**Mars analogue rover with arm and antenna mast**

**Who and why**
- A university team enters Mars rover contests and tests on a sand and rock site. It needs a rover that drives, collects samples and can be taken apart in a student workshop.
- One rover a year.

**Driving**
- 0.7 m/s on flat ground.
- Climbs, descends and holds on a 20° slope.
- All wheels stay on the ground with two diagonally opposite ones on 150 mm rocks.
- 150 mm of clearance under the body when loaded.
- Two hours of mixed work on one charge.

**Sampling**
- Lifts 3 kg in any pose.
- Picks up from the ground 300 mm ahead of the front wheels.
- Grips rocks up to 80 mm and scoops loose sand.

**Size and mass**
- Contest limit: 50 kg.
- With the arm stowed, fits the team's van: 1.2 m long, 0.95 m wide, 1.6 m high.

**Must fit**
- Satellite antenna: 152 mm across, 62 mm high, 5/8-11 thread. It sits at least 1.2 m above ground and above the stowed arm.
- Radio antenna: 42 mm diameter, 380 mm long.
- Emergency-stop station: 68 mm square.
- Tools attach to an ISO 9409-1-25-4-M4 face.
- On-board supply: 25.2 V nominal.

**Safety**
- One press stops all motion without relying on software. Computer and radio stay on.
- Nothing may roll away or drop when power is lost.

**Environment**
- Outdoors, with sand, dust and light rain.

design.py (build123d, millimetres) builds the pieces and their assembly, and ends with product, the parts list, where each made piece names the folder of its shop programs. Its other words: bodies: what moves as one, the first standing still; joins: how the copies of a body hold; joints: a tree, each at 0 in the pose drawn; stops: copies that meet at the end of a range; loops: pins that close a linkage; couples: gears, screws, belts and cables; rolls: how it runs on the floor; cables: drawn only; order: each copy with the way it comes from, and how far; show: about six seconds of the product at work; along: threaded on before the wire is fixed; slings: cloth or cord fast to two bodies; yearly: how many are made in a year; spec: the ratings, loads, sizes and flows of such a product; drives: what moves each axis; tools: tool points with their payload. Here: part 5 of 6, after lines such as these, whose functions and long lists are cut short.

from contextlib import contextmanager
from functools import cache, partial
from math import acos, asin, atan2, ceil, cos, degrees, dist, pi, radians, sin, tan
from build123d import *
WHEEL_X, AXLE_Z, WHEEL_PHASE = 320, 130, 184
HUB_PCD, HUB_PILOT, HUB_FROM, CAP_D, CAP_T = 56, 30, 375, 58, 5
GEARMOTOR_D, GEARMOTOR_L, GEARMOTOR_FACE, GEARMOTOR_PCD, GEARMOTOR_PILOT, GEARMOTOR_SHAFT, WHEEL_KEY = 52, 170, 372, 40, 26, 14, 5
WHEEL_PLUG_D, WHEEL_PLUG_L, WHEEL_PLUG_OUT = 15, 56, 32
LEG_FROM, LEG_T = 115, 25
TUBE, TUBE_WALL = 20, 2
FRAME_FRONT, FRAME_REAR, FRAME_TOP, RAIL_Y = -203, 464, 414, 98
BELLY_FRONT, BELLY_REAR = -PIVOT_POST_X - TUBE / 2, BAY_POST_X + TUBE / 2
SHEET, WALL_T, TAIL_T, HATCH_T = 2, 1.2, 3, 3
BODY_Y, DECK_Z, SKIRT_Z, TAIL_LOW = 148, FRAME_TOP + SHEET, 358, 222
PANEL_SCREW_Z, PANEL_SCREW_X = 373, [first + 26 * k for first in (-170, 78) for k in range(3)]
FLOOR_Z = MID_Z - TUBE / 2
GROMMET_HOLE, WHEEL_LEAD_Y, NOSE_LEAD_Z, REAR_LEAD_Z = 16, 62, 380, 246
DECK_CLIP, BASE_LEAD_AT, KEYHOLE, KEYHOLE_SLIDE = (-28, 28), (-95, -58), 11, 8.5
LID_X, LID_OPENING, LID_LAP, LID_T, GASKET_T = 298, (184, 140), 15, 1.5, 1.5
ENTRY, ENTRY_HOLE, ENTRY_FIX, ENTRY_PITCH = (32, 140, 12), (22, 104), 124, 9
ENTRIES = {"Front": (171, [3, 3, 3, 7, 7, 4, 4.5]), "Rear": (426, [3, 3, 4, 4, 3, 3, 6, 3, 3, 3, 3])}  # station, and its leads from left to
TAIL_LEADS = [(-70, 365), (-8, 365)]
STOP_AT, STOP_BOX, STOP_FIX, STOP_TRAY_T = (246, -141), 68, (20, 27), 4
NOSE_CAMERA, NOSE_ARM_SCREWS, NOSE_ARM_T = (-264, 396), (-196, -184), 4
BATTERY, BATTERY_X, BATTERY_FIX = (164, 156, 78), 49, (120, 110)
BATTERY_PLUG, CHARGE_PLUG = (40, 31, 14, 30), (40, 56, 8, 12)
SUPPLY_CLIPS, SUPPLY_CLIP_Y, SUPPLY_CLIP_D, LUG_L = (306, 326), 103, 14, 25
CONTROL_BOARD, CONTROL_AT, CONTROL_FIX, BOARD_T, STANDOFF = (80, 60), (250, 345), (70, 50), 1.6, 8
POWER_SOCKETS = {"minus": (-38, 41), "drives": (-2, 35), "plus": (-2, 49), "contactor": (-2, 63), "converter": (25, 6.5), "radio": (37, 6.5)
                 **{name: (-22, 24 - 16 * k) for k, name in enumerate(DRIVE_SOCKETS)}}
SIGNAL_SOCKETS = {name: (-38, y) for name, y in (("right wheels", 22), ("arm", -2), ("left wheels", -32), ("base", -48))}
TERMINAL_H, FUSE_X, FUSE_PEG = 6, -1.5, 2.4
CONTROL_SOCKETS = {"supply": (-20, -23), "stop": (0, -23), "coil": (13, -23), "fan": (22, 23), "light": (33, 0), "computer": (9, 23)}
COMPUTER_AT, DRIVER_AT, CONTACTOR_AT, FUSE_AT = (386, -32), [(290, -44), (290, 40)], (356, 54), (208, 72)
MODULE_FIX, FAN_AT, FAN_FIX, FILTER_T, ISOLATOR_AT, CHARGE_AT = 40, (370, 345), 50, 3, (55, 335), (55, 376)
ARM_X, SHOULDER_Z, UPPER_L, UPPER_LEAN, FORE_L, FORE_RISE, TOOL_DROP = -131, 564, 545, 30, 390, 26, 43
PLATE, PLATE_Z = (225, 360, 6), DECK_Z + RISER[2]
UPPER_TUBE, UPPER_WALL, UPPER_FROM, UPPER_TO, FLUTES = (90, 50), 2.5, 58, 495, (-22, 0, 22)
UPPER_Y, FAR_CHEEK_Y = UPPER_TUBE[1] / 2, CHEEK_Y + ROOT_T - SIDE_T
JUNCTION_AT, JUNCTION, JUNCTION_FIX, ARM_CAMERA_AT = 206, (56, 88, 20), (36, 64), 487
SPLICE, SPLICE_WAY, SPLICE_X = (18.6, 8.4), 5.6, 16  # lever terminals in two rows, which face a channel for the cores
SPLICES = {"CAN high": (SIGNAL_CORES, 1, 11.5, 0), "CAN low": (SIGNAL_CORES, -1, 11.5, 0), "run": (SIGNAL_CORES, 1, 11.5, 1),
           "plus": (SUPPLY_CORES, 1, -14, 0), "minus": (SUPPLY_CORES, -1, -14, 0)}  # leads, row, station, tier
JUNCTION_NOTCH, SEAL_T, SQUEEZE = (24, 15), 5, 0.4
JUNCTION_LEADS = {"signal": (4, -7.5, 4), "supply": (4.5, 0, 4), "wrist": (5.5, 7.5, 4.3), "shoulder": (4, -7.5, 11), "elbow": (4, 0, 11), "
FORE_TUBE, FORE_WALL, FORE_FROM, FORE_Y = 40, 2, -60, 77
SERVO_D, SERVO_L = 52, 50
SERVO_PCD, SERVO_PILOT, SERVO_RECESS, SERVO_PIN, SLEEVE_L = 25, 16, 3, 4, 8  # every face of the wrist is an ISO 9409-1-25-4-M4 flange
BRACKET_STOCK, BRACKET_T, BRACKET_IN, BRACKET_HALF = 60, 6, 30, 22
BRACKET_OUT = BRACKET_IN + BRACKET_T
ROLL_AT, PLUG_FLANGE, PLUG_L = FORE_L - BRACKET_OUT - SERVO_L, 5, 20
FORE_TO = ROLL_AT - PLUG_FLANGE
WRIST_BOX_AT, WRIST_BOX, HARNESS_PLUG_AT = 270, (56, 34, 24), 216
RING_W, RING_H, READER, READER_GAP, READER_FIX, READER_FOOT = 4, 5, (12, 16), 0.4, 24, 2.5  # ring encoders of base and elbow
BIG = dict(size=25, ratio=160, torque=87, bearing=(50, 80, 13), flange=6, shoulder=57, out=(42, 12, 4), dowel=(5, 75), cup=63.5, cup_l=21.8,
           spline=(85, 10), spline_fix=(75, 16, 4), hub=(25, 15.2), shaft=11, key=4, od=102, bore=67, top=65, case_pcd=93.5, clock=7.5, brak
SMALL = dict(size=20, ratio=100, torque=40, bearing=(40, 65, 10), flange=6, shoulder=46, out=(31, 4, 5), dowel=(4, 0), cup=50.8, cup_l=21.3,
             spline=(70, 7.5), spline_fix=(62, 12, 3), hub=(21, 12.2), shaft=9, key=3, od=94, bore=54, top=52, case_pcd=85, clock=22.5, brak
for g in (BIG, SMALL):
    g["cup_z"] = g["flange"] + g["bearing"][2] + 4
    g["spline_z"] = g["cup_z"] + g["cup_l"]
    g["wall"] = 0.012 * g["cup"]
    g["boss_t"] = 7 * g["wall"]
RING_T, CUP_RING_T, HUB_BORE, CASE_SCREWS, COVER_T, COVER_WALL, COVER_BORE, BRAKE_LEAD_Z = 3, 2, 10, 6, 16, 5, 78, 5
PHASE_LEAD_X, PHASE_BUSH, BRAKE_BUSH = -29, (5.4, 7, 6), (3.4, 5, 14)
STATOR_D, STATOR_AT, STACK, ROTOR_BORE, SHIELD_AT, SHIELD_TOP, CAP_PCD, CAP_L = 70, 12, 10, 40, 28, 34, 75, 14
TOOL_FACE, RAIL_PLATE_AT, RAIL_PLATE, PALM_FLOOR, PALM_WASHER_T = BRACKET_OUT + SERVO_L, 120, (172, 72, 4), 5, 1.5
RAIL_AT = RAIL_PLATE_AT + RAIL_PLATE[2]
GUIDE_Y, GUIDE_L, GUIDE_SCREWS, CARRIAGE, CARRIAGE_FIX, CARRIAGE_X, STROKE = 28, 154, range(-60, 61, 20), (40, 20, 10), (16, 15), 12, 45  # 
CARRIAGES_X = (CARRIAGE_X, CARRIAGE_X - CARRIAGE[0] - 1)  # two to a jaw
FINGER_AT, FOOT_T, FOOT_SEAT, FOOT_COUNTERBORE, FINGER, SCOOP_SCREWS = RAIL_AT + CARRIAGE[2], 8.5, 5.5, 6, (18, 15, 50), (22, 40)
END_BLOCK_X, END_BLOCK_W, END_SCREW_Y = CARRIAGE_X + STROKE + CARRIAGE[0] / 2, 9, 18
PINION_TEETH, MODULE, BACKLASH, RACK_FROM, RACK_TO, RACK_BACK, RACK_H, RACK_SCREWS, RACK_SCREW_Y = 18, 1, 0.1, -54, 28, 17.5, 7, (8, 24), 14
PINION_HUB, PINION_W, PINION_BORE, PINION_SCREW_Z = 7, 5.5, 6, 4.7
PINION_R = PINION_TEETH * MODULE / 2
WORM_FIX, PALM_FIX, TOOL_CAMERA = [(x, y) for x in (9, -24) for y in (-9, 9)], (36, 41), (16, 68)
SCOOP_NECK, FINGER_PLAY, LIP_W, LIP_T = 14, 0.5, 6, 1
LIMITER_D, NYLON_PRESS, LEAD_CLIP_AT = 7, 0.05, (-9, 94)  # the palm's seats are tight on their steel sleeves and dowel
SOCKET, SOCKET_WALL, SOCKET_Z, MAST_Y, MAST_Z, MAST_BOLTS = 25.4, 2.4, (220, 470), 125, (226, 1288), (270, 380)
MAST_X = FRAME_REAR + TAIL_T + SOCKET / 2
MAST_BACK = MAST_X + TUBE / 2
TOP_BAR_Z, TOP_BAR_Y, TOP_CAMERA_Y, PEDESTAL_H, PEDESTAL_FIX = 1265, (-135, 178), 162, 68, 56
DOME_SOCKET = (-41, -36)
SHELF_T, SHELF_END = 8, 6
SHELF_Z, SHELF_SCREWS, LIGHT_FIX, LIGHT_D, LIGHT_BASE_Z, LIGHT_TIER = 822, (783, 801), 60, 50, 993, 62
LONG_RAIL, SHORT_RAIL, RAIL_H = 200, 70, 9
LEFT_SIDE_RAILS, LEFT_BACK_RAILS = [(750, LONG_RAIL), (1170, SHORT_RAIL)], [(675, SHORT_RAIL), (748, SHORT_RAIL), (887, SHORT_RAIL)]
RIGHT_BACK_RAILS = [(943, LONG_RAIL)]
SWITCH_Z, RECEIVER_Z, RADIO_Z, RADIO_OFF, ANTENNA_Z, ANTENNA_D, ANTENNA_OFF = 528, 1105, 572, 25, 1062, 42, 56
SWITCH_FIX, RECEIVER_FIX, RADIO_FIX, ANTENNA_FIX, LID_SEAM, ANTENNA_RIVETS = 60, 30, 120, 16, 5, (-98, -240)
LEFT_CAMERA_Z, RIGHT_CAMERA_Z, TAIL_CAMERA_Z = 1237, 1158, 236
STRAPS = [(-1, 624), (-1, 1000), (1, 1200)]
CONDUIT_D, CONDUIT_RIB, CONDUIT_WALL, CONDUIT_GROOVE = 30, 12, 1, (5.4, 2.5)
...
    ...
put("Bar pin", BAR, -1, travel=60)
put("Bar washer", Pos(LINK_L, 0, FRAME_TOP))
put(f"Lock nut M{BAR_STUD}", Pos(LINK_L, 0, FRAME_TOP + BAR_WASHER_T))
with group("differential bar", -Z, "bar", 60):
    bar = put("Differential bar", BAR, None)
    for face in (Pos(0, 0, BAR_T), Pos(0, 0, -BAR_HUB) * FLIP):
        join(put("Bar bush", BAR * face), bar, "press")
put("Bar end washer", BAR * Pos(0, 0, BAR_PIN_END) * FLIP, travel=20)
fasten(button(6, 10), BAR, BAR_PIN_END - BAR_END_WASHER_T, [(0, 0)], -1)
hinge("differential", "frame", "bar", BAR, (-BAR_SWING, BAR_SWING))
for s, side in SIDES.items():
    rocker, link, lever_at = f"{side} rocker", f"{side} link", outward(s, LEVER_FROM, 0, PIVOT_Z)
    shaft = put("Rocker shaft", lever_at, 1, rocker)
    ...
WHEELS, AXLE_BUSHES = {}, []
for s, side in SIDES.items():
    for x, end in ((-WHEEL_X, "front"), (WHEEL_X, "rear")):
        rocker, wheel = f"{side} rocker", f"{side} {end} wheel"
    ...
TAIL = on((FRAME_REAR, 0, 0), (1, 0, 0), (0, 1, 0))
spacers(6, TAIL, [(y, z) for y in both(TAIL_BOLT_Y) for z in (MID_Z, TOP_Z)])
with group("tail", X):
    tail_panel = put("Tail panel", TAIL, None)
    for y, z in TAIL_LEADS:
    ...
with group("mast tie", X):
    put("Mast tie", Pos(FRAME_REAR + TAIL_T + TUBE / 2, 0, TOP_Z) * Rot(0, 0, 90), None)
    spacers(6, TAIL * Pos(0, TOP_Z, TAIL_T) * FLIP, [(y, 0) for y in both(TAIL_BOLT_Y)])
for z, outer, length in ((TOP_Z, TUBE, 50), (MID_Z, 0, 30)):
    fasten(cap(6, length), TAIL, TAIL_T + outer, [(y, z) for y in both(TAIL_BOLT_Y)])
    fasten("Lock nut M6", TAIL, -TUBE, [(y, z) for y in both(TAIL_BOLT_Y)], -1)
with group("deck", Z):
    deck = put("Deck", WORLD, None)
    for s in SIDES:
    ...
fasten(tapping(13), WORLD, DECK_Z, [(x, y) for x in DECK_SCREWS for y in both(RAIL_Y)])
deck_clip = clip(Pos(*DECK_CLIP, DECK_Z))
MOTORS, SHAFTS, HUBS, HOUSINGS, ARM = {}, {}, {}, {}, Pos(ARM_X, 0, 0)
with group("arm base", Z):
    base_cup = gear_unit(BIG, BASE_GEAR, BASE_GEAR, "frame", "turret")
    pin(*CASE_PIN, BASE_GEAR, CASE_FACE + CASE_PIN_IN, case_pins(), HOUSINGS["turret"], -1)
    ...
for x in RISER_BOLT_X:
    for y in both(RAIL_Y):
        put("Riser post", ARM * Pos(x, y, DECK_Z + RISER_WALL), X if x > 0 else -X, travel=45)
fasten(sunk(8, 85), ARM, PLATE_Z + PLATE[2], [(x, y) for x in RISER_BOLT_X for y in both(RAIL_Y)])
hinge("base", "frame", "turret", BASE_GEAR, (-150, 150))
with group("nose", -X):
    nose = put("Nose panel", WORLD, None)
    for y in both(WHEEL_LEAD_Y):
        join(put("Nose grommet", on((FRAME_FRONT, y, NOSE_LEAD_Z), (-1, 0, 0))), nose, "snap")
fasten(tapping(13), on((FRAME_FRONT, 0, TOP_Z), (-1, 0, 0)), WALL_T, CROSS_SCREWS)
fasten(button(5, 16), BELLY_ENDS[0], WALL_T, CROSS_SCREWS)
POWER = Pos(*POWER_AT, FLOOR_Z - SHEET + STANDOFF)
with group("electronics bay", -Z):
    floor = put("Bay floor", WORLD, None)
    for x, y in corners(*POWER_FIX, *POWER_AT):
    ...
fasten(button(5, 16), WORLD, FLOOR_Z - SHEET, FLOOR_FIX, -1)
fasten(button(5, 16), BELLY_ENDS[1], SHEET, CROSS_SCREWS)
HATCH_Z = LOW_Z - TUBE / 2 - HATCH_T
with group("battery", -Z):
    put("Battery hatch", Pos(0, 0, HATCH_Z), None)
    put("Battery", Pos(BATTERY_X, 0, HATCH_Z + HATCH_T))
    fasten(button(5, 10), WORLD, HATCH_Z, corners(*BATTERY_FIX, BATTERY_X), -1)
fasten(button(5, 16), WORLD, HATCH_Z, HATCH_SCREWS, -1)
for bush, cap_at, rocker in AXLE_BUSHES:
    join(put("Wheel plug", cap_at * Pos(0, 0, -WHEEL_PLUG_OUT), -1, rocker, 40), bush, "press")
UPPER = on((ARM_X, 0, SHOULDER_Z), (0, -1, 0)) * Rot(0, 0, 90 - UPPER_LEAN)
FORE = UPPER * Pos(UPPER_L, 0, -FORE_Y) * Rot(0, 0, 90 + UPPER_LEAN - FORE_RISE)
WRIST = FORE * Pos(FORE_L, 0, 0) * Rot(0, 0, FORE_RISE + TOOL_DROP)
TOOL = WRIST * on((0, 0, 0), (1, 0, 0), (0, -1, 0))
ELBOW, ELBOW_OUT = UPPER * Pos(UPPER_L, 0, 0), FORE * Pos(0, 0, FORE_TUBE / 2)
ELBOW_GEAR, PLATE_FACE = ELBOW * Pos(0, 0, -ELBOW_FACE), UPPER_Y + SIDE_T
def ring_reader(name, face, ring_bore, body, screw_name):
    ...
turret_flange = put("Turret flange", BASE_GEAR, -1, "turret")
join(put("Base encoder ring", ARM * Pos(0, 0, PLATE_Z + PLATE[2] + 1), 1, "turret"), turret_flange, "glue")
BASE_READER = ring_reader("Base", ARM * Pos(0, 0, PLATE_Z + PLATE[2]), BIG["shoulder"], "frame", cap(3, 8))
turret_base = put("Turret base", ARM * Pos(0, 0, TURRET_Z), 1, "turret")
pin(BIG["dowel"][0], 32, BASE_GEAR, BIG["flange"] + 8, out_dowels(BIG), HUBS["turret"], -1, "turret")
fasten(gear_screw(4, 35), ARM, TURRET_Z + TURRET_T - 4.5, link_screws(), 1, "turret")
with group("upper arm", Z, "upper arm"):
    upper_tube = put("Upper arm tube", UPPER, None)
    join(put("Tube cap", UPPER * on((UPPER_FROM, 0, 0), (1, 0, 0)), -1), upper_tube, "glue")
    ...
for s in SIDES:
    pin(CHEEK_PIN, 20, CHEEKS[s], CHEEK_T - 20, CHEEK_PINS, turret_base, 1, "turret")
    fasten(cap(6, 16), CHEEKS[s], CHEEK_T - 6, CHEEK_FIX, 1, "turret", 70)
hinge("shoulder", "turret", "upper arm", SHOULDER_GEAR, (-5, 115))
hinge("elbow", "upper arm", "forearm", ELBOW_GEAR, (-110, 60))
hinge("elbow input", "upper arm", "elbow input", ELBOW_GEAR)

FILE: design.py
COUPLES += [{"follows": "elbow input", "drive": "elbow", "ratio": -SMALL["ratio"], "between": [elbow_generator, elbow_cup], "unit": True},
            {"follows": "elbow rotor", "drive": "elbow input", "between": [motor_pulley, elbow_pulley], "belt": belt}]

STATE["body"] = "forearm"
put("Elbow flange", ELBOW_OUT, -1)
pin(SMALL["dowel"][0], 16, ELBOW_OUT, 16 - FORE_WALL, out_dowels(SMALL), HUBS["forearm"], -1)
with group("forearm tube", way(FORE, z=-1)):
    put("Forearm tube", FORE, None)
    ELBOW_READER = ring_reader("Elbow", ELBOW_OUT, SMALL["od"], "forearm", cap(3, 6))
put("Backing plate", FORE * Pos(0, 0, FORE_TUBE / 2 - FORE_WALL - 3), way(FORE, -1, 0, 0))
fasten(gear_screw(5, 22), FORE, FORE_TUBE / 2 - FORE_WALL - 3, out_screws(SMALL), -1)
FORE_TOP = FORE * on((0, -FORE_TUBE / 2, 0), (0, -1, 0))
fore_clip = clip(FORE_TOP * Pos(CLIP_FORE, 0, 0))


def wrist_servo(joint, place, turned, base, moves, source, limits, speed):
    """turned: where the dowel holes of its case and of its output lie."""
    drive(joint, unit([("Wrist servo", place * Rot(0, 0, turned[0]), base), ("Wrist servo output", place * Rot(0, 0, turned[1]), moves)], source), 9, 19, speed)
    hinge(joint, base, moves, place, limits)


def flange_pins(face, into):
    """The centring sleeve and the dowel that stand out of a face of the wrist."""
    join(put("Centring sleeve", face * Pos(0, 0, SERVO_RECESS - SLEEVE_L), travel=10), into, "press")
    pin(SERVO_PIN, 10, face, -5, [SERVO_DOWEL], into)


def wrist_bracket(place):
    bracket = put("Wrist bracket", place, None)
    flange_pins(place * BRACKET_FACES[0] * Pos(0, 0, -BRACKET_T) * FLIP, bracket)
    flange_pins(place * BRACKET_FACES[1], bracket)


ROLL, PITCH_SERVO, PITCHED = FORE * on((ROLL_AT, 0, 0), (1, 0, 0)), FORE * Pos(FORE_L, 0, -SERVO_L / 2), FORE_RISE + TOOL_DROP
with group("wrist roll", way(ROLL)):
    pin(SERVO_PIN, 10, ROLL, -5, [SERVO_DOWEL], put("Forearm plug", ROLL * Pos(0, 0, -PLUG_FLANGE), None))
    wrist_servo("wrist roll", ROLL, (0, -90), "forearm", "wrist", 1, (-170, 170), 60)
    fasten(cap(4, 30), ROLL, -PLUG_FLANGE - PLUG_L, SERVO_FIX, -1)
for angle in range(0, 360, 90):
    fasten(button(4, 10), FORE * Pos(FORE_TO - PLUG_L / 2, 0, 0) * Rot(angle, 0, 0), FORE_TUBE / 2, [(0, 0)])
put("Wrist cover", FORE_TOP * Pos(WRIST_BOX_AT, 0, 0))
fasten(tapping(32), FORE_TOP * Pos(WRIST_BOX_AT, 0, 0), WRIST_BOX[2], WRIST_BOX_FIX)
put("Harness plug", FORE_TOP * Pos(HARNESS_PLUG_AT, 0, 0))
fasten(tapping(22), FORE_TOP, 16, [(HARNESS_PLUG_AT, 0)])
STATE["body"] = "wrist"
with group("wrist", way(ROLL)):
    wrist_bracket(FORE * on((FORE_L, 0, 0), (0, -1, 0)))
fasten(button(4, 12), ROLL, SERVO_L + BRACKET_T, SERVO_FIX)
wrist_servo("wrist pitch", PITCH_SERVO, (180, PITCHED), "wrist", "hand", 1, (-90 - PITCHED, 90 - PITCHED), 60)
fasten(button(4, 12), PITCH_SERVO, -BRACKET_T, SERVO_FIX, -1)
with group("hand", way(WRIST), "hand"):
    wrist_bracket(WRIST * on((0, 0, 0), (0, -1, 0), (-1, 0, 0)))
    wrist_servo("tool roll", TOOL * Pos(0, 0, BRACKET_OUT), (-90, 0), "hand", "gripper", 1, (-180, 180), 90)
    fasten(button(4, 12), TOOL, BRACKET_IN, SERVO_FIX, -1)
fasten(button(4, 12), WRIST, SERVO_L / 2 + BRACKET_T, SERVO_FIX, 1, "hand")
STATE["body"] = "forearm"
put("Conduit arm", FORE)
fasten(tapping(32), FORE, CLIP_ARM_Z + CLIP_ARM_T, [(x, 0) for x in CLIP_ARM_SCREWS])
WRIST_CLIP = FORE * Pos(*CLIP_WRIST, CLIP_ARM_Z + CLIP_ARM_T) * Rot(0, 0, CLIP_WRIST_TURN)
wrist_clip = clip(WRIST_CLIP)

# ---- The gripper
STATE["body"] = "gripper"
with group("palm", way(TOOL)):
    palm = put("Palm", TOOL * Pos(0, 0, TOOL_FACE), None)
    flange_pins(TOOL * Pos(0, 0, TOOL_FACE) * FLIP, palm)
    for name in fasten("Palm sleeve", TOOL, TOOL_FACE, SERVO_FIX, travel=10):
        join(name, palm, "press")
    LEAD_CLIP = TOOL * on((LEAD_CLIP_AT[0], -27, LEAD_CLIP_AT[1]), (0, -1, 0), (0, 0, 1))
    put("Lead clip", LEAD_CLIP)
    fasten(tapping(9.5), LEAD_CLIP, 2.4, [(0, 0)])
put("Palm washer", TOOL * Pos(0, 0, TOOL_FACE + PALM_FLOOR))
fasten(button(4, 12), TOOL, TOOL_FACE + PALM_FLOOR + PALM_WASHER_T, SERVO_FIX)
with group("gripper drive", way(TOOL)):
    put("Rail plate", TOOL * Pos(0, 0, RAIL_PLATE_AT), None)
    worm = unit([("Gripper motor", TOOL * Pos(0, 0, RAIL_PLATE_AT), "gripper"), ("Gripper motor shaft", TOOL * Pos(0, 0, RAIL_PLATE_AT), "pinion")], -1)
    fasten(sunk(3, 8), TOOL, RAIL_AT, WORM_FIX)
    with group("pinion", way(TOOL), "pinion"):
        pinion_at = TOOL * Pos(0, 0, RAIL_PLATE_AT + 1)
        pinion = put("Pinion", pinion_at, None)
        put(grub(4, 4), pinion_at * on((6.5, 0, PINION_SCREW_Z), (1, 0, 0)))
fasten(forming(3, 16), TOOL, RAIL_AT, corners(*PALM_FIX))
GRIP_TURN = degrees(STROKE / PINION_R)
hinge("grip", "gripper", "pinion", TOOL * Pos(0, 0, RAIL_AT) * FLIP, (0, GRIP_TURN))
drive("grip", worm, 1.6, 2.2, 60)  # it has no brake: its worm locks itself
JAWS = {"upper jaw": TOOL, "lower jaw": TOOL * Rot(0, 0, 180)}
FINGERS, CARRIAGES, RACKS = [], [], {}
for jaw, at in JAWS.items():
    _, *carriages = unit([("Guide rail", at * Pos(0, GUIDE_Y, RAIL_AT), "gripper"), *(("Carriage", at * Pos(x, GUIDE_Y, RAIL_AT), jaw) for x in CARRIAGES_X)], 1)
    CARRIAGES.append(carriages[0])
    for screws, shifts in ((GUIDE_SCREWS[:3], (STROKE, STROKE)), (GUIDE_SCREWS[3:5], (STROKE, 0)), (GUIDE_SCREWS[5:], (0, 0))):  # the carriages are pushed off the screws
        aside = {name: [shift * v for v in way(at, 1, 0, 0)] for name, shift in zip(carriages, shifts) if shift}
        fasten(cap(3, 6), at, RAIL_AT + 3, [(x, GUIDE_Y) for x in screws], **({"aside": aside} if aside else {}))
    RACKS[jaw] = put("Rack", at * Pos(0, 0, FINGER_AT - RACK_H), 1, jaw)
for jaw, at in JAWS.items():
    FINGERS.append(put("Finger", at * Pos(0, 0, FINGER_AT), 1, jaw))
    fasten(cap(3, 8), at, FINGER_AT + FOOT_SEAT, FINGER_SCREWS, 1, jaw)
    fasten(cap(3, 12), at, FINGER_AT + FOOT_SEAT, [(x, RACK_SCREW_Y) for x in RACK_SCREWS], 1, jaw)
for jaw, at in JAWS.items():
    with group(f"{jaw} scoop", way(at), jaw):
        scoop = put("Scoop", at, None)
        join(put("Scoop lip", at * Location(Plane.YZ), -1), scoop, "glue")
    for z, s in zip(SCOOP_SCREWS, (-1, 1)):
        put(button(4, 16), at * on((FINGER[0] / 2, s * SCOOP_NECK, FINGER_AT + z), (0, s, 0)), 1, jaw)
    JOINTS.append({"name": jaw, "type": "slide", "on": "gripper", "moves": jaw, "at": spot(at, CARRIAGE_X, GUIDE_Y, RAIL_AT), "axis": way(at, 1, 0, 0), "range": [0, STROKE]})
    COUPLES.append({"follows": jaw, "drive": "grip", "ratio": STROKE / GRIP_TURN, "between": [RACKS[jaw], pinion]})
for (jaw, at), carriage, fingers in zip(JAWS.items(), CARRIAGES, (FINGERS, FINGERS[::-1])):
    block_at = at * Pos(END_BLOCK_X + END_BLOCK_W / 2, 0, RAIL_AT)
    STOPS += [{"joint": jaw, "at": STROKE, "between": [carriage, put("End block", block_at)]}, {"joint": jaw, "at": 0, "between": fingers}]
    fasten(cap(3, 12), block_at, 9, [(0, y) for y in both(END_SCREW_Y)])
camera("tool", TOOL * on((TOOL_CAMERA[0], -34, TOOL_CAMERA[1]), (0, -1, 0), (0, 0, 1)), 0, tapping(19))

# ---- The mast
STATE["body"] = "frame"
MAST = {s: on((MAST_X, s * MAST_Y, 0), (1, 0, 0), (0, 0, 1)) for s in SIDES}
LEFT_FACE = on((MAST_X, -MAST_Y - TUBE / 2, 0), (0, -1, 0), (0, 0, 1))
BAR_AT, SHELF = Pos(MAST_BACK + TUBE / 2, 0, TOP_BAR_Z), Pos(MAST_X, 0, SHELF_Z)
ANTENNA = Pos(MAST_BACK + ANTENNA_OFF, MAST_Y, ANTENNA_Z)
UPRIGHTS = {}
for s, side in SIDES.items():
    put("Mast socket", MAST[s])
    with group(f"{side} upright", Z):
        UPRIGHTS[s] = put(f"{side.capitalize()} upright", MAST[s], None)
        spacers(5, MAST[s] * Pos(0, 0, TUBE / 2), [(z, 0) for z in (*MAST_BOLTS, TOP_BAR_Z)])
    fasten(cap(5, 35), MAST[s], SOCKET / 2, [(z, 0) for z in MAST_BOLTS])
    fasten("Lock nut M5", MAST[s], -SOCKET / 2 - TAIL_T, [(z, 0) for z in MAST_BOLTS], -1)
camera("right", on((MAST_X, MAST_Y - TUBE / 2, RIGHT_CAMERA_Z), (0, -1, 0)), 150, tapping(19))
with group("stack light", -X):
    put("Light shelf", SHELF, None)
    unit([("Light foot", SHELF), ("Light pole", SHELF * Pos(0, 0, 12)), ("Light base", Pos(MAST_X, 0, LIGHT_BASE_Z - 33)),
          *((name, Pos(MAST_X, 0, LIGHT_BASE_Z + k * LIGHT_TIER)) for k, name in enumerate([*TIERS, "Light cap"]))], 1)
    fasten(cap(4, 14), SHELF, -SHELF_T, ring_of(LIGHT_FIX, 2), -1)
for s in SIDES:
    fasten(tapping(13), outward(s, MAST_Y - TUBE / 2 - SHELF_END, MAST_X), 0, [(0, z) for z in SHELF_SCREWS], -1)
with group("top bar", X):
    put("Top bar", BAR_AT * Rot(0, 0, 90), None)
    spacers(5, BAR_AT * on((-TUBE / 2, 0, 0), (-1, 0, 0)), [(y, 0) for y in both(MAST_Y)])
for s in SIDES:
    fasten(button(5, 50), MAST[s], 1.5 * TUBE, [(TOP_BAR_Z, 0)])
    fasten("Lock nut M5", MAST[s], -TUBE / 2, [(TOP_BAR_Z, 0)], -1)
join(put("Upright cap", Pos(MAST_X, -MAST_Y, MAST_Z[1]), travel=20), UPRIGHTS[-1], "press")
PEDESTAL = BAR_AT * Pos(0, 0, TUBE / 2)
with group("dome", Z):
    put("Pedestal", PEDESTAL, None)
    put("Dome", PEDESTAL * Pos(0, 0, PEDESTAL_H))
    put("Dome bolt", PEDESTAL * Pos(0, 0, PEDESTAL_H - 10) * FLIP)
fasten(tapping(16), PEDESTAL, 8, [(0, y) for y in both(PEDESTAL_FIX / 2)])
for face, rails in ((LEFT_FACE, LEFT_SIDE_RAILS), (MAST[-1] * Pos(0, 0, TUBE / 2), LEFT_BACK_RAILS), (MAST[1] * Pos(0, 0, TUBE / 2), RIGHT_BACK_RAILS)):
    for z, length in rails:
        put("Long rail" if length == LONG_RAIL else "Short rail", face * Pos(z, 0, 0))
    fasten(tapping(13), face, RAIL_H - 5, [(z, 0) for z in rail_screws(rails)])
put("Network switch", MAST[-1] * Pos(SWITCH_Z, 0, TUBE / 2))
fasten(button(4, 30), MAST[-1], -TUBE / 2, [(z, 0) for z in pair(SWITCH_Z, SWITCH_FIX)], -1)
put("Satellite receiver", LEFT_FACE * Pos(RECEIVER_Z, 0, 0))
fasten(button(4, 30), LEFT_FACE, -TUBE, [(z, 0) for z in pair(RECEIVER_Z, RECEIVER_FIX)], -1)
put("Radio mount", MAST[1] * Pos(RADIO_Z, 0, TUBE / 2))
put("Radio", MAST[1] * Pos(RADIO_Z, 0, TUBE / 2 + RADIO_OFF))
fasten(cap(4, 55), MAST[1], -TUBE / 2, [(z, 0) for z in pair(RADIO_Z, RADIO_FIX)], -1)
put("Antenna block", MAST[1] * Pos(ANTENNA_Z, 0, TUBE / 2))
collar = put("Antenna clamp", ANTENNA, X)
fasten(tapping(50), MAST[1], -TUBE / 2, [(z, 0) for z in pair(ANTENNA_Z, ANTENNA_FIX)], -1)
join(put("Antenna", ANTENNA), collar, "clamp")
put(tapping(19), ANTENNA * on((11, ANTENNA_D / 2 + 8, 0), (1, 0, 0)))
camera("left", LEFT_FACE * Pos(LEFT_CAMERA_Z, 0, 0), 140, tapping(19))
camera("top", BAR_AT * on((TUBE / 2, TOP_CAMERA_Y, 0), (1, 0, 0)), 215, tapping(19))
for s, z in STRAPS:
    join(put("Strap", Pos(MAST_X, s * MAST_Y, z), None, in_place="wound"), UPRIGHTS[s], "tie")

# ---- Side panels, stop box and nose camera
for s in SIDES:
    panel_at = side_view(s * (BODY_Y + SHEET / 2) + SHEET / 2)
    put("Side panel", panel_at, s * Y, travel=10)
    fasten(button(5, 8), panel_at, SHEET * (s < 0), [(x, PANEL_SCREW_Z) for x in PANEL_SCREW_X], -s)
TRAY = Pos(*STOP_AT, DECK_Z)
with group("stop box", Z):
    put("Stop tray", TRAY, None)
    unit([(piece, TRAY * Pos(0, 0, STOP_TRAY_T + z)) for piece, z in (("Stop box base", 0), ("Stop box lid", 27), ("Stop button", 51))], 1)
    fasten(sunk(4, 12), TRAY, 0, [(x, STOP_FIX[1]) for x in both(STOP_FIX[0])], -1)
fasten(tapping(9.5), WORLD, DECK_Z + STOP_TRAY_T, STOP_TRAY_SCREWS)
camera("tail", TAIL * Pos(0, TAIL_CAMERA_Z, TAIL_T), 200, cap(4, 22), -TAIL_T)
camera("nose", nose_arm * Pos(NOSE_CAMERA[0], 0, NOSE_ARM_T), 180, cap(4, 22), -NOSE_ARM_T)

# ---- The bay is closed last, when all its leads are plugged in from above
for name, (x, _) in ENTRIES.items():
    put(f"{name} cable entry", Pos(x, 0, DECK_Z), travel=20)
fasten(button(5, 16), WORLD, DECK_Z + ENTRY[2], ENTRY_SCREWS)
put("Lid gasket", Pos(0, 0, DECK_Z), travel=20)
put("Bay lid", Pos(0, 0, DECK_Z + GASKET_T), travel=20)
fasten(button(5, 8), WORLD, DECK_Z + GASKET_T + LID_T, LID_SCREWS)

# ---- The conduit
OFF_UPPER, OFF_FORE = UPPER_TUBE[0] / 2 + CLIP_H, FORE_TUBE / 2 + CLIP_H


def free(place, *points):
    return [(spot(place, *p), None) for p in points]

def in_clip(link, at, across, side, gap=CLIP_GAP):
    """The straight end of a conduit in the near (-1) or far (1) saddle of a clip."""
    return [(spot(link, at + side * length / 2, across), way(link, 1, 0, 0)) for length in (gap, gap + 2 * CONDUIT_RIB)[::side]]


RUNS = {
    # 700 lie free between its clips; with the arm at its lowest it needs 600, in bends of three diameters
    "Base conduit": [*in_clip(Pos(0, 0, DECK_Z + CLIP_H), *DECK_CLIP, 1),
                     *free(WORLD, (45, 38, 447), (80, 50, 454), (117, 54, 468), (152, 38, 486), (191, -2, 496), (220, -94, 532), (187, -127, 564), (134, -123, 581), (39, -35, 570), (6, -6, 610)),
                     *in_clip(UPPER, BRANCH_AT, -OFF_UPPER, -1, BRANCH_GAP)],
    "Upper conduit": [*in_clip(UPPER, BRANCH_AT, -OFF_UPPER, 1, BRANCH_GAP), *free(UPPER, (252, -68, 23), (259, -38, 47), (264, 8, 48), (282, 48, 43), (318, 80, 24), (360, 82, 6)), *in_clip(UPPER, CLIP_UPPER, OFF_UPPER, -1)],
    "Elbow conduit": [*in_clip(UPPER, CLIP_UPPER, OFF_UPPER, 1), *free(UPPER, (490, 78, 3), (545, 76, 14), (587, 52, 22)), *free(WORLD, (169, 33, 1114), (145, 75, 1116)), *in_clip(FORE, CLIP_FORE, -OFF_FORE, -1)],
    "Wrist conduit": [*in_clip(FORE, CLIP_FORE, -OFF_FORE, 1), *free(FORE, (184, -42, 20), (197, -13, 41), (204, 40, 36), (231, 81, 30), (265, 76, 32), (288, 54, 63)),
                      *((spot(WRIST_CLIP, x, 0, CLIP_H), way(WRIST_CLIP, 1, 0, 0)) for x in both(CLIP_L / 2))]}
CONDUITS, CLIPS = [], [deck_clip, *arm_clips, fore_clip, wrist_clip]
for k, ((name, run), body) in enumerate(zip(RUNS.items(), ("upper arm", "upper arm", "forearm", "forearm"))):
    length = round(course(run).length / 10) * 10
    bought(name, partial(make_conduit, run), f"ribbed flexible cable conduit {CONDUIT_D} mm, {length} long", "PA6", "#26242a plastic", round(length / 10), flexible=True)
    CONDUITS.append(put(name, WORLD, None, body, in_place="threaded"))
    for (holder, seats, carrier), end in zip(CLIPS[k:k + 2], (1, 0)):
        cap_at = seats[end]
        JOINS += [[CONDUITS[k], half, "clamp"] for half in (holder, put("Conduit cap", cap_at, 1, carrier, 20))]
        fasten(forming(3, 12), cap_at, CLIP_SLIT / 2 + CLIP_EAR_T, [(0, y) for y in both(CLIP_EAR)], 1, carrier)


# ================================================================ Cables
# Rails
#   VBAT     25.2 V 80 A   battery (120 A protection board) > a lead of 100 > 80 A main fuse > isolator > power board > contactor; 16 mm2, on ring lugs and M5 terminals of 85 A
#                          the pack is charged in place to 29 V, from the socket in the tail through its own fused port, and gives down to 21 V
#                          every 24 V load takes 30 V, and the control board's regulator 72 V
#   VDRIVE   25.2 V 80 A   contactor > power board > blade fuses; 54 A with every drive at its rating, 109 A for seconds at every peak
#                          right and left wheels, 12.6 A, 25 A peak each            30 A fuses, XT60, 4 mm2
#                          base, shoulder and elbow, 7.6 A, 15.4 A peak each        20 A fuses, XT60, an unbroken lead of 2.5 mm2 to each driver
#                          wrist and gripper, 6.1 A, 13 A peak                      15 A fuse, XT30, 1 mm2 or more all the way
#                          a relay precharges it through 2.2 ohm: at 21 V to 95% with nine drivers idling at 1 W, and to 90% at 2 W
#                          the control board closes the contactor at 85%, and sees a welded contact by the rail's voltage
#                          with the contactor open, a 16 A Schottky diode returns braking current to the pack, and holds the rail under 29.9 V
#   RUN      25.2 V 2.6 A  VBAT > 5 A blade fuse > run relay > every driver's enable input and every brake; it goes with the CAN pair in the signal leads, 0.5 mm2
#   VLOGIC   25.2 V 3.4 A  VBAT > 5 A blade fuse > converter, control board (fan, stack light, the coils of contactor and relays), radio
#   12 V     8 A           converter > computer (and over their coaxes the seven cameras), network switch
#   5 V      0.5 A         computer's USB > satellite receiver;  3.3 V 0.5 A: the control board's own regulator
# Loads, each with its driver or input and its cable
#   4 wheel motors, 6.3 A, 12.5 A peak, with brakes, Halls and encoders  two dual wheel drivers (2 x 20 A)   wheel leads, 3 x 1 mm2 and 10 thin cores, with a plug at each leg
#   base, shoulder and elbow motors, 7.2 A, 15 A peak                    a servo driver (20 A) on each       phase leads; a supply lead and a signal lead to each driver
#   their three motor encoders                                           a chip on each driver               none: it faces the magnet in the shaft
#   their three absolute joint encoders                                  each joint's driver                 encoder leads; the joints know their angles after any loss of power
#   their three brakes, 0.35 A                                           RUN, and each driver's switch       brake leads
#   3 wrist servos, 1.7 A, 4 A peak, with brakes and encoders            their own drivers                   wrist supply and signal lead > junction > wrist lead, from one servo to the next
#   gripper motor, 1 A, with encoder                                     its own driver                      gripper lead, from the junction
#   stop button, 2 NC                                                    control board J2                    a lead for each contact, one on each side of the coils of contactor and run relay:
#                                                                                                            VDRIVE and RUN are cut, so the drivers stop and all brakes close, whatever any program does
#   stack light, fan                                                     control board J4 and J5             light lead, fan lead
#   7 cameras                                                            a video port of the computer each   seven unbroken coaxes
#   satellite receiver with its dome, radio with its antenna             the computer                        USB, Ethernet through the switch
CABLES, RED, DARK, PALE = [], "#a82038 plastic", "black rubber", "white plastic"


def via(body, place, *points):
    """Points in a place's coordinates, on a body; a fourth entry is the cable's direction there."""
    return [(body, Vector(spot(place, *p[:3])), Vector(way(place, *p[3])) if p[3:] else None) for p in points]


def on_frame(*points):
    return via("frame", WORLD, *points)


def on_arm(*points):
    return via("upper arm", UPPER, *points)


def cable(d, finish, *stretches):
    bodies, points, ways = zip(*(stop for stretch in stretches for stop in stretch))
    through = []
    for k, (body, at, heading) in enumerate(zip(bodies, points, ways)):
        if heading is None:
            before, after = at - points[k - 1], points[k + 1] - at
            heading = before * (after.length / before.length) + after * (before.length / after.length)
        through.append([body, [round(v, 1) for v in at], [round(v, 3) for v in heading.normalized()]])
    CABLES.append({"d": d, "finish": finish, "through": through})


def inside(conduit, first, second, u, v):
    """Along a conduit, u and v off its middle; it starts on one body and ends on another."""
    line, side, stops = course(RUNS[conduit]), Y, []
    steps = round(line.length / 30)
    for k in range(steps + 1):
        heading = line % (k / steps)
        side = (side - heading * side.dot(heading)).normalized()
        stops.append((first if 2 * k < steps else second, line @ (k / steps) + side * u + heading.cross(side) * v, heading))
    return stops


def power_pin(name, heading=Z, dx=0):
    return via("frame", POWER, (POWER_SOCKETS[name][0] + dx, POWER_SOCKETS[name][1], BOARD_T, heading))


def control_pin(name, heading=Z, dx=0):
    return via("frame", CONTROL, (CONTROL_SOCKETS[name][0] + dx, CONTROL_SOCKETS[name][1], BOARD_T, heading))


def lug(stud, heading):
    """A ring lug lies flat on its stud, and is rigid for LUG_L; the cable comes to it along heading."""
    return on_frame(*((*(Vector(stud) + Z * 4 - heading * back), heading) for back in (LUG_L, 0)))


def leaving(stops):
    return [(body, at, -heading) for body, at, heading in stops[::-1]]


def terminal(name, heading):
    return lug(spot(POWER, *POWER_SOCKETS[name], BOARD_T + TERMINAL_H), heading)


def pack_plug(plug, dy=0):
    return on_frame((BATTERY_X + plug[0] + plug[2] / 2, plug[1] + dy, HATCH_Z + HATCH_T + BATTERY[2] + 4, X))


def supply_clips(dy):
    return [stop for at in SUPPLY_CLIPS_AT for stop in via("frame", at, (0, SUPPLY_CLIP_D / 2 + 5.5 + dy, SUPPLY_CLIP_D / 2 + 1.2, -X))]


def signal_pin(name):
    return via("frame", POWER, (*SIGNAL_SOCKETS[name], BOARD_T, Z))


def deck_hole(name, k, heading):
    x, leads = ENTRIES[name]
    return on_frame(*((x, entry_ways(leads)[k][1], z, heading) for z in (FRAME_TOP, DECK_Z + ENTRY[2] + 1)[::round(heading.Z)]))


def tail_hole(k):
    return via("frame", TAIL, *((*TAIL_LEADS[k], z, -Z) for z in (TAIL_T + 3, -3)))


def computer_port(end, y, heading=-Z):
    return on_frame((COMPUTER_AT[0] + 42 * end, COMPUTER_AT[1] + y, FLOOR_Z + 53, heading))


def camera_port(name, body="frame"):
    return via(body, CAMERAS[name], (0, 0, 0, -X))


def driver_plug(joint, body, lead):
    return via(body, MOTORS[f"{joint} rotor"], (45, {"supply": -7, "signal": 3.6, "brake": 7.3, "encoder": 10.6}[lead], SHIELD_TOP + 7, -X))


def junction(lead):
    """In through the junction's seal, to where the lead's sheath ends."""
    _, x, z = JUNCTION_LEADS[lead]
    return via("upper arm", JUNCTION_FACE, *((x, y - JUNCTION[1] / 2, z, Y) for y in (-1, SEAL_T + 1)))


def lead_clip(y):
    return via("gripper", LEAD_CLIP, *((x, y, 5.7, X) for x in both(6)))


def down_mast(s, dy, *heights):
    return on_frame(*((MAST_X - TUBE / 2 - 4, s * MAST_Y + dy, z, -Z) for z in heights))


# ---- The supply. The pack's leads are short and lie low, clear of the differential; its plugs are pulled through the bay's lid before it is lowered
FUSE_STUDS = [(x, FUSE_AT[1], FLOOR_Z + 29) for x in pair(FUSE_AT[0], 40)]
CONTACTOR_OUT, CONTACTOR_IN, CONTACTOR_COIL = ((CONTACTOR_AT[0] + x, CONTACTOR_AT[1] + y, FLOOR_Z + 59) for x, y in ((-10, -12), (-10, 12), (18, -10)))
cable(7.5, RED, pack_plug(BATTERY_PLUG, 8), lug(FUSE_STUDS[0], Vector(*polar(1, 30))))
cable(7.5, DARK, pack_plug(BATTERY_PLUG, -8), terminal("minus", X))
cable(7.5, RED, leaving(lug(FUSE_STUDS[1], -X)), supply_clips(2.6), on_frame((378, 81, 314)), via("frame", TAIL, (ISOLATOR_AT[0] + 12, ISOLATOR_AT[1] - 10, -42, Z)))
cable(7.5, RED, via("frame", TAIL, (ISOLATOR_AT[0] + 6, ISOLATOR_AT[1] + 10, -42, -Z)), on_frame((361, 68, 356), (290, 50, 357), (269, 47, 324)), terminal("plus", -X))
cable(7.5, RED, leaving(terminal("contactor", -X)), on_frame((268, 51, 316), (284, 52, 330)), lug(CONTACTOR_IN, X))
cable(7.5, RED, leaving(terminal("drives", -X)), on_frame((261, 21, 311), (288, 29, 337)), lug(CONTACTOR_OUT, X))
cable(5, DARK, pack_plug(CHARGE_PLUG), on_frame((122, 66, 291), (160, 84, 303), (200, 94, 304)), supply_clips(-3.8), on_frame((387, 90, 306), (418, 91, 332), (425, 66, 366)), via("frame", TAIL, (*CHARGE_AT, -16, Z)))
cable(5, DARK, power_pin("converter"), on_frame((226, 11, 342), (220, 51, 361), (220, 83, 358, Y)))
cable(5, DARK, on_frame((280, 83, 358, -Y), (286, 24, 361)), computer_port(-1, 34))
cable(5, DARK, power_pin("control"), on_frame((234, -58, 335), (232, -68, 366)), control_pin("supply", -Z))

# ---- Stop button, contactor, fan, stack light and computer
cable(4, RED, on_frame((279, -134, 430, X), (312, -122, 452), (336, -84, 474), (370, -56, 444), (403, -34, 458)), deck_hole("Rear", 2, -Z), on_frame((396, -36, 388), (283, -62, 380)), control_pin("stop", -Z, 2.5))
cable(4, DARK, on_frame((279, -126, 430, X), (304, -110, 440), (318, -76, 462), (352, -44, 432), (402, -20, 452)), deck_hole("Rear", 3, -Z), on_frame((396, -24, 383), (278, -59, 391)), control_pin("stop", -Z, -2.5))
cable(3, DARK, control_pin("coil"), on_frame((277, -38, 372), (350, 23, 372), (*(Vector(CONTACTOR_COIL) + Y * 2), -Z)))
cable(3, DARK, power_pin("relay"), on_frame((256, -30, 340), (340, 17, 365), (*(Vector(CONTACTOR_COIL) - Y * 2), -Z)))
cable(3, DARK, control_pin("fan"), on_frame((295, -31, 351), (312, 75, 363), (340, 96, 345, X)))
cable(4, DARK, control_pin("computer"), on_frame((276, -62, 336), (325, -50, 362)), computer_port(-1, -12))
cable(6, DARK, on_frame((MAST_X, 0, SHELF_Z, -Z), (481, 3, 782), (486, 62, 680), (480, 52, 612), (449, 16, 559)), deck_hole("Rear", 6, -Z), on_frame((377, 2, 367), (302, -48, 346)), control_pin("light", -Z))

# ---- Wheels
cable(7, DARK, power_pin("left wheels"), on_frame((200, -52, 336), (252, -44, 338), (270, -41, 308, -Z)))
cable(7, DARK, power_pin("right wheels"), on_frame((200, 18, 336), (252, 34, 342), (270, 37, 308, -Z)))
cable(4, DARK, signal_pin("left wheels"), on_frame((190, -46, 346), (252, -52, 348), (270, -48, 308, -Z)))
cable(4, DARK, signal_pin("right wheels"), on_frame((188, 22, 345), (262, 31, 348), (270, 44, 308, -Z)))
for s, (x, y) in zip(SIDES, DRIVER_AT):
    side, lead, plug = SIDES[s], s * WHEEL_LEAD_Y, LEG_FROM - CAP_T - WHEEL_PLUG_OUT
    on_axle = lambda end, *heights: via(f"{side} rocker", WHEELS[s, end * WHEEL_X], *((0, 0, z, Z) for z in heights))
    cable(6, DARK, on_frame((x + 20, y + s * 24, 308, Z), (x - 20, 4 + s * 74, 372), (176, s * 74, 352), (100, s * 44, 308), (20, s * 38, 294), (-50, s * 42, 303), (-130, s * 66, 345),
                         *((FRAME_FRONT + dx, lead, NOSE_LEAD_Z, -X) for dx in (4, -6)), (-300, s * 52, 350)),
          via(f"{side} rocker", WORLD, (-352, s * 32, 240), (-332, s * 34, 150)), on_axle(-1, plug))
    cable(6, DARK, on_frame((x + 20, y - s * 24, 308, Z), (x - 15, s * 14, 356), (206, s * 36, 378), (160, s * 58, 340), (134.5, lead, 300, -Z), (134.5, lead, 266, -Z), (140.4, lead, 251.9, (1, 0, -1)),
                         *((BELLY_REAR + dx, lead, REAR_LEAD_Z, X) for dx in (0.5, 6)), (210, s * 56, 240), (280, s * 40, 244)),
          via(f"{side} rocker", WORLD, (362, s * 22, 208), (338, s * 32, 146)), on_axle(1, plug))
    for end in (-1, 1):
        cable(6, DARK, on_axle(end, plug + WHEEL_PLUG_L, GEARMOTOR_FACE - GEARMOTOR_L))

# ---- Base, shoulder and elbow
cable(7, DARK, power_pin("base"), on_frame((159, -70, 322), (76, -57, 294), (-8, -54, 292), (-50, -66, 316), (-83, -65, 345)), driver_plug("base", "frame", "supply"))
cable(4, DARK, signal_pin("base"), on_frame((152, -55, 312), (79, -64, 290), (-10, -65, 290), (-63, -72, 305), (-90, -77, 348)), driver_plug("base", "frame", "signal"))
# the shoulder's leads hang in loops of 380, and need 320 with the arm at its lowest
cable(7, DARK, power_pin("shoulder"), on_frame((177, -16, 370)), deck_hole("Front", 3, Z), on_frame((146, -8, 462), (84, -26, 441), (-8, -48, 427), (-69, -42, 433), (-66, 2, 464)),
      inside("Base conduit", "frame", "upper arm", -4, 4), on_arm((198, -86, 4), (185, -115, 60), (130, -118, 66)), via("turret", WORLD, (40, -88, 545), (7, -103, 487), (-39, -113, 518)), driver_plug("shoulder", "turret", "supply"))
cable(7, DARK, power_pin("elbow"), on_frame((178, -4, 366)), deck_hole("Front", 4, Z), on_frame((151, 13, 460), (80, 2, 443), (9, -35, 425), (-78, -37, 455), (-85, -14, 452)),
      inside("Base conduit", "frame", "upper arm", -4, -4), on_arm((211, -77, 16), (184, -109, 70), (118, -95, 58)), driver_plug("elbow", "upper arm", "supply"))
cable(4, DARK, signal_pin("arm"), on_frame((166, 4, 362)), deck_hole("Front", 5, Z), on_frame((148, 16, 467), (92, -15, 437), (6, -24, 425), (-38, -7, 459)),
      inside("Base conduit", "frame", "upper arm", 3, -6.5), on_arm((186, -75, 12), (196, -66, 26)), junction("signal"))
cable(4.5, DARK, power_pin("wrist"), on_frame((178, 14, 362)), deck_hole("Front", 6, Z), on_frame((156, 28, 450), (110, 22, 440), (60, -4, 426), (-14, -16, 424), (-38, 13, 430)),
      inside("Base conduit", "frame", "upper arm", 5.5, 0), on_arm((191, -78, 5), (205, -69, 22)), junction("supply"))
cable(4, DARK, leaving(junction("shoulder")), on_arm((186, -89, 45), (129, -99, 62)), via("turret", WORLD, (35, -89, 547), (7, -104, 495), (-44, -108, 530)), driver_plug("shoulder", "turret", "signal"))
cable(4, DARK, leaving(junction("elbow")), on_arm((192, -74, 60), (137, -76, 82)), driver_plug("elbow", "upper arm", "signal"))
for pole, (leads, row, *_) in SPLICES.items():
    for k, (lead, y) in enumerate(zip(leads, splice_ways(len(leads))[::row])):
        cable(1.4, RED if row > 0 else DARK, junction(lead)[1:], via("upper arm", TERMINALS[pole][1], (-SPLICE_X, y - 7.5 * row, 3 + 0.8 * k, Y * row), (2 - SPLICE[0] / 2, y, 3, X)))
for joint, body in (("base", "frame"), ("shoulder", "turret"), ("elbow", "upper arm")):
    motor = MOTORS[f"{joint} rotor"]
    for y in (-1.7, 0, 1.7):
        cable(1.6, RED, via(body, motor, (PHASE_LEAD_X, y, STATOR_AT + STACK + 5, Z), (PHASE_LEAD_X, y, SHIELD_TOP - 4, Z), (-19, y, SHIELD_TOP + 5, X)))
    if joint != "elbow":
        z = BRAKE_LEAD_Z - COVER_T
        cable(3, DARK, via(body, motor, (BIG["brake"] / 2, 0, z, X), (BIG["od"] / 2 + 2, 0, z, X), (70, 3, 14)), driver_plug(joint, body, "brake"))
cable(3, DARK, leaving(driver_plug("elbow", "upper arm", "brake")), on_arm((139, -77, 76), (190, -97, 35), (200, -88, 18)), inside("Upper conduit", "upper arm", "upper arm", -6, 0), on_arm((428, 79, 23), (470, 44, 48)),
      via("upper arm", ELBOW, (-16, 16.5, PLATE_FACE + 7, (1, -1, 0))))

# ---- Joint encoders
cable(3, DARK, via("frame", BASE_READER, (READER[0] / 2, 0, 3, X)), on_frame((-66, -16, 486), (-78, -42, 488), (-90, -55, 486), *((*BASE_LEAD_AT, z, -Z) for z in (PLATE_Z - 12, DECK_Z + 3, FRAME_TOP - 3)), (-88, -72, 372)),
      driver_plug("base", "frame", "encoder"))
cable(3, DARK, via("turret", WORLD, (ARM_X + 20, FAR_CHEEK_Y + 15, SHOULDER_Z, X), (-72, 64, 535), (-62, 20, 498), (-62, -50, 498), (-56, -104, 548)), driver_plug("shoulder", "turret", "encoder"))
cable(3, DARK, leaving(driver_plug("elbow", "upper arm", "encoder")), on_arm((138, -76, 68), (196, -101, 38), (198, -103, 17)), inside("Upper conduit", "upper arm", "upper arm", 5, 6), inside("Elbow conduit", "upper arm", "forearm", 5, 6),
      via("forearm", FORE, (136, -50, 22), (120, -22, 37), (92, -2, 28)), via("forearm", ELBOW_READER, (READER[0] / 2, 0, 6, -X)))

# ---- Wrist and gripper; the last two leads have 400 of free loop between the conduit's clip and the palm's, for both rolls at their ends
cable(5.5, DARK, leaving(junction("wrist")), on_arm((211, -81, 47), (174, -116, 36), (182, -86, -6)), inside("Upper conduit", "upper arm", "upper arm", -0.5, 3.5), inside("Elbow conduit", "upper arm", "forearm", -0.5, 3.5),
      via("forearm", FORE, (134, -60, 2), (142, -80, 1), (110, -107, -17), (61, -66, -28), (62, -32, -44), (110, -24, -40), (156, -28, -14)), via("forearm", FORE_TOP, (HARNESS_PLUG_AT - 26, 0, 8, X)))
cable(5.5, DARK, via("forearm", FORE_TOP, *((WRIST_BOX_AT + x, WRIST_LEAD_Y, z, X) for x, z in ((-28, 2.75), (-24, 2.75), (28, WRIST_LEAD_OUT)))), via("forearm", ROLL, (-24.4, WRIST_LEAD_Y, 18, (1, 0, 1))))
cable(5.5, DARK, via("forearm", ROLL, (0, -SERVO_D / 2, 12, -Y)), via("forearm", FORE_TOP, (317, -59, -22), (333, -80, 6), (351, -63, 41)), via("wrist", PITCH_SERVO, (-40, -51, 14), (-18.4, -18.4, 14, (1, 1, 0))))
cable(5.5, DARK, via("wrist", PITCH_SERVO, (-18.4, -18.4, 30, (-1, -1, 0)), (-22, -52, 26), (28, -60, 14)), via("hand", TOOL, (56, 6, 21), (SERVO_D / 2, 0, 50, -X)))
cable(4.5, DARK, leaving(junction("gripper")), on_arm((209, -73, 46), (191, -103, 25), (198, -86, -2)), inside("Upper conduit", "upper arm", "upper arm", 3, -2), inside("Elbow conduit", "upper arm", "forearm", 3, -2),
      inside("Wrist conduit", "forearm", "forearm", 3, -2), via("wrist", FORE, (363, -25, 63), (352, -62, 33), (348, -73, -13), (376, -67, -32), (401, -50, -5), (400, -24, 34)),
      via("gripper", TOOL, (-16, -42, 41)), lead_clip(12.1), via("gripper", TOOL, (-25.5, -33, 110.5, (-1, 0, 1)), (-36, -33, 115, -X), (-76, -48, 116), (-102, -15, 109), (-62.5, 0, RAIL_PLATE_AT - 12.5, X)))

# ---- The arm's two cameras
cable(3, PALE, computer_port(-1, -36, Z), on_frame((296, -78, 385), (206, -40, 392)), deck_hole("Front", 1, Z), on_frame((155, -31, 447), (89, -53, 422), (-14, -44, 423), (-32, -2, 430)),
      inside("Base conduit", "frame", "upper arm", 3, 6.5), on_arm((196, -85, -14), (214, -94, 23), (231, -58, 36), (241, -20, 28), (256, 16, 28), (290, 26, 27), (330, 16, 28), (390, -22, 34), (452, -52, 52)), via("upper arm", CAMERAS["arm"], (0, 0, 0, X)))
cable(3, PALE, computer_port(-1, 4, Z), on_frame((300, -36, 392), (207, -20, 395)), deck_hole("Front", 2, Z), on_frame((154, -21, 447), (90, -45, 424), (-10, -46, 435), (-33, 0, 450)),
      inside("Base conduit", "frame", "upper arm", 0.8, 0), inside("Upper conduit", "upper arm", "upper arm", -2, -5), inside("Elbow conduit", "upper arm", "forearm", -2, -5),
      inside("Wrist conduit", "forearm", "forearm", -2, -5), via("wrist", FORE, (366, -26, 67), (347, -64, 34), (341, -70, -15), (376, -62, -38), (405, -53, -5), (396, -29, 35)),
      via("gripper", TOOL, (-15, -38, 40)), lead_clip(7.3), via("gripper", TOOL, (-16, -50, 116), (-16, -71, 90), (-19, -64, 33), (2, -64, 18)), via("gripper", CAMERAS["tool"], (0, 0, 0, X)))

# ---- Mast: network, radio, satellite receiver and cameras
cable(3, RED, on_frame((280, 83, 336, -Y), (330, 10, 374), (408, -40, 392)), deck_hole("Rear", 0, Z), on_frame((400, -58, 470), (350, -78, 462), (338, -104, 436), (372, -122, 424), (424, -96, 462), (478, -62, 432), (502.5, -57, 460, Z)))
cable(3, DARK, on_frame((280, 83, 331, -Y), (336, 16, 368), (408, -30, 386)), deck_hole("Rear", 1, Z), on_frame((392, -46, 478), (340, -66, 452), (356, -104, 428), (420, -84, 450), (480, -54, 428), (502.5, -53, 460, Z)))
cable(3, RED, power_pin("radio", Z, 1.3), on_frame((230, 8, 360), (390, 30, 382)), deck_hole("Rear", 9, Z), on_frame((392, 16, 472), (378, -20, 439), (420, -62, 468), (452, 22, 449), (504, 83, 428), (528.5, 143, 460, Z)))
cable(3, DARK, power_pin("radio", Z, -1.3), on_frame((226, 2, 364), (390, 42, 380)), deck_hole("Rear", 10, Z), on_frame((400, 34, 462), (388, -6, 432), (436, -14, 466), (458, 44, 436), (508, 90, 422), (528.5, 147, 460, Z)))
cable(5, DARK, on_frame((507.5, -90, SWITCH_Z - 32, X), (552, -62, 452), (548, -30, 370), (507, -56, 346)), tail_hole(0), computer_port(1, -36))
cable(5, DARK, on_frame((507.5, -72, SWITCH_Z - 32, X), (548, -10, 446), (566, 120, 404), (542, 172, 418), (528.5, 175, 460, Z)))
for dx, y in ((-8, 113), (8, 133)):
    cable(3, "#6a4a38 plastic", via("frame", ANTENNA, (dx, 0, -279, -Z)), on_frame((528.5, y, 684, -Z)))
cable(4, DARK, via("frame", PEDESTAL, (*DOME_SOCKET, PEDESTAL_H - 22, -Z)), on_frame((454, -62, 1280), (462, -108, 1230), (464, -108, 1110), (464, -107, 1048), (455, -132, 1036), (451.5, -145, 1066.5, Z)))
cable(3, DARK, on_frame((465.5, -145, 1066.5, -Z)), down_mast(-1, -4, 1014, 610), on_frame((456, -112, 500), (434, -34, 458)), deck_hole("Rear", 4, -Z), computer_port(1, 4))
cable(3, PALE, camera_port("left"), on_frame((500, -168, 1300), (462, -146, 1290), (463, -124, 1220)), down_mast(-1, 4, 1140, 610), on_frame((458, -100, 510), (434, -22, 470)), deck_hole("Rear", 5, -Z), computer_port(1, 14))

cable(3, PALE, camera_port("right"), on_frame((526, 84, 1108), (480, 98, 1070)), down_mast(1, -6, 1000, 560), on_frame((438, 51, 476)), deck_hole("Rear", 7, -Z), computer_port(1, 28))
cable(3, PALE, camera_port("top"), on_frame((528, 200, 1318), (490, 156, 1322), (464, 132, 1270)), down_mast(1, 6, 1214, 560), on_frame((440, 64, 468)), deck_hole("Rear", 8, -Z), computer_port(1, 38))
cable(3, PALE, camera_port("tail"), on_frame((516, 84, 270), (530, 62, 312), (500, 12, 350)), tail_hole(1), computer_port(1, 21))
cable(3, PALE, camera_port("nose"), on_frame((-212, -169, 414), (-224, -106, 424), (-186, -60, 422), (-150, -62, 422), (-105, -66, 431), (-30, -62, 421), (83, -67, 423), (143, -35, 447)), deck_hole("Front", 0, -Z),
      on_frame((200, -50, 384), (310, -64, 366)), computer_port(-1, -24))


@cache
def shape(piece):
    return MAKE[piece]()


def copies(piece):
    return [shape(piece).moved(place) for place in PLACES[piece]]


if __name__ == "__main__":
    assembly = Compound(children=[
        *copies("Top rail"),  # Top rail
        *copies("Frame bush"),  # Frame bush
        *copies("Pivot post"),  # Pivot post
        *copies("Bay post"),  # Bay post
        *copies("Nose brace"),  # Nose brace
        *copies("Belly rail"),  # Belly rail
        *copies("Tail post"),  # Tail post
        *copies("Bay rail"),  # Bay rail
        *copies("Cross tube"),  # Cross tube
        *copies("Wide cross tube"),  # Wide cross tube
        *copies("Tail cross tube"),  # Tail cross tube
        *copies("Belly cross tube"),  # Belly cross tube
        *copies("Pin seat"),  # Pin seat
        *copies("Rivet nut"),  # Rivet nut
        *copies("Supply clip"),  # Supply clip
        *copies("Tapping screw 4.2x9.5"),  # Tapping screw 4.2x9.5
        *copies("Tube spacer M5"),  # Tube spacer M5
        *copies("Pivot housing"),  # Pivot housing
        *copies("Rocker bearing inner"),  # Rocker bearing inner
        *copies("Rocker bearing outer"),  # Rocker bearing outer
        *copies("Inner wall"),  # Inner wall
        *copies("Standoff"),  # Standoff
        *copies("Control board"),  # Control board
        *copies("Vent filter"),  # Vent filter
        *copies("Button screw M4x10"),  # Button screw M4x10
        *copies("Lock nut M4"),  # Lock nut M4
        *copies("Button screw M5x30"),  # Button screw M5x30
        *copies("Tapping screw 4.2x13"),  # Tapping screw 4.2x13
        *copies("Stop sleeve"),  # Stop sleeve
        *copies("Rocker buffer"),  # Rocker buffer
        *copies("Cap screw M8x40"),  # Cap screw M8x40
        *copies("Converter"),  # Converter
        *copies("Button screw M3x8"),  # Button screw M3x8
        *copies("Fan"),  # Fan
        *copies("Button screw M4x12"),  # Button screw M4x12
        *copies("Bar pin"),  # Bar pin
        *copies("Bar washer"),  # Bar washer
        *copies("Lock nut M12"),  # Lock nut M12
        *copies("Differential bar"),  # Differential bar
        *copies("Bar bush"),  # Bar bush
        *copies("Bar end washer"),  # Bar end washer
        *copies("Button screw M6x10"),  # Button screw M6x10
        *copies("Rocker shaft"),  # Rocker shaft
        *copies("Shaft plug"),  # Shaft plug
        *copies("Lever shim"),  # Lever shim
        *copies("Link sleeve"),  # Link sleeve
        *copies("Jam nut"),  # Jam nut
        *copies("Rod end"),  # Rod end
        *copies("Rod end ball"),  # Rod end ball
        *copies("Rocker lever"),  # Rocker lever
        *copies("Cap screw M8x25"),  # Cap screw M8x25
        *copies("Lever pin"),  # Lever pin
        *copies("Cap screw M8x20"),  # Cap screw M8x20
        *copies("Rocker beam"),  # Rocker beam
        *copies("Spring leg"),  # Spring leg
        *copies("Button screw M6x25"),  # Button screw M6x25
        *copies("Axle tube"),  # Axle tube
        *copies("Wheel motor"),  # Wheel motor
        *copies("Wheel motor shaft"),  # Wheel motor shaft
        *copies("Cap screw M5x20"),  # Cap screw M5x20
        *copies("Wheel bearing ring"),  # Wheel bearing ring
        *copies("Inner wheel bearing inner"),  # Inner wheel bearing inner
        *copies("Inner wheel bearing outer"),  # Inner wheel bearing outer
        *copies("Inner disc"),  # Inner disc
        *copies("Circlip spacer"),  # Circlip spacer
        *copies("Circlip"),  # Circlip
        *copies("Wheel hub"),  # Wheel hub
        *copies("Outer wheel bearing inner"),  # Outer wheel bearing inner
        *copies("Outer wheel bearing outer"),  # Outer wheel bearing outer
        *copies("Rim"),  # Rim
        *copies("Tyre"),  # Tyre
        *copies("Forming screw 4x20"),  # Forming screw 4x20
        *copies("Outer disc"),  # Outer disc
        *copies("Hub cap"),  # Hub cap
        *copies("Cap screw M6x20"),  # Cap screw M6x20
        *copies("Stub axle"),  # Stub axle
        *copies("Cap screw M5x14"),  # Cap screw M5x14
        *copies("Axle cap"),  # Axle cap
        *copies("Countersunk screw M5x40"),  # Countersunk screw M5x40
        *copies("Axle cable bush"),  # Axle cable bush
        *copies("Tube spacer M6"),  # Tube spacer M6
        *copies("Tail panel"),  # Tail panel
        *copies("Tail grommet"),  # Tail grommet
        *copies("Isolator"),  # Isolator
        *copies("Isolator nut"),  # Isolator nut
        *copies("Charging socket"),  # Charging socket
        *copies("Charging socket nut"),  # Charging socket nut
        *copies("Mast tie"),  # Mast tie
        *copies("Cap screw M6x50"),  # Cap screw M6x50
        *copies("Lock nut M6"),  # Lock nut M6
        *copies("Cap screw M6x30"),  # Cap screw M6x30
        *copies("Deck"),  # Deck
        *copies("Clinch nut"),  # Clinch nut
        *copies("Nose camera arm"),  # Nose camera arm
        *copies("Countersunk screw M3x6"),  # Countersunk screw M3x6
        *copies("Deck grommet"),  # Deck grommet
        *copies("Conduit clip"),  # Conduit clip
        *copies("Gear housing"),  # Gear housing
        *copies("Output bearing inner"),  # Output bearing inner
        *copies("Output bearing outer"),  # Output bearing outer
        *copies("Output hub"),  # Output hub
        *copies("Hub plug"),  # Hub plug
        *copies("Gear flexspline"),  # Gear flexspline
        *copies("Cup ring"),  # Cup ring
        *copies("Gear screw M6x20"),  # Gear screw M6x20
        *copies("Gear circular spline"),  # Gear circular spline
        *copies("Cap screw M4x20"),  # Cap screw M4x20
        *copies("Dowel 4x14"),  # Dowel 4x14
        *copies("Spacer ring"),  # Spacer ring
        *copies("Deck seal"),  # Deck seal
        *copies("Motor housing"),  # Motor housing
        *copies("Motor bearing inner"),  # Motor bearing inner
        *copies("Motor bearing outer"),  # Motor bearing outer
        *copies("Bearing retainer"),  # Bearing retainer
        *copies("Cap screw M3x5, thread lock"),  # Cap screw M3x5, thread lock
        *copies("Stator"),  # Stator
        *copies("Motor shaft"),  # Motor shaft
        *copies("Rotor"),  # Rotor
        *copies("Encoder magnet"),  # Encoder magnet
        *copies("Wave washer"),  # Wave washer
        *copies("End shield"),  # End shield
        *copies("Phase lead bush"),  # Phase lead bush
        *copies("Servo driver"),  # Servo driver
        *copies("Servo driver plugs"),  # Servo driver plugs
        *copies("Plug seal"),  # Plug seal
        *copies("Cap screw M2.5x10"),  # Cap screw M2.5x10
        *copies("Motor cap"),  # Motor cap
        *copies("Cap screw M2.5x22"),  # Cap screw M2.5x22
        *copies("Gear cover"),  # Gear cover
        *copies("Brake lead bush"),  # Brake lead bush
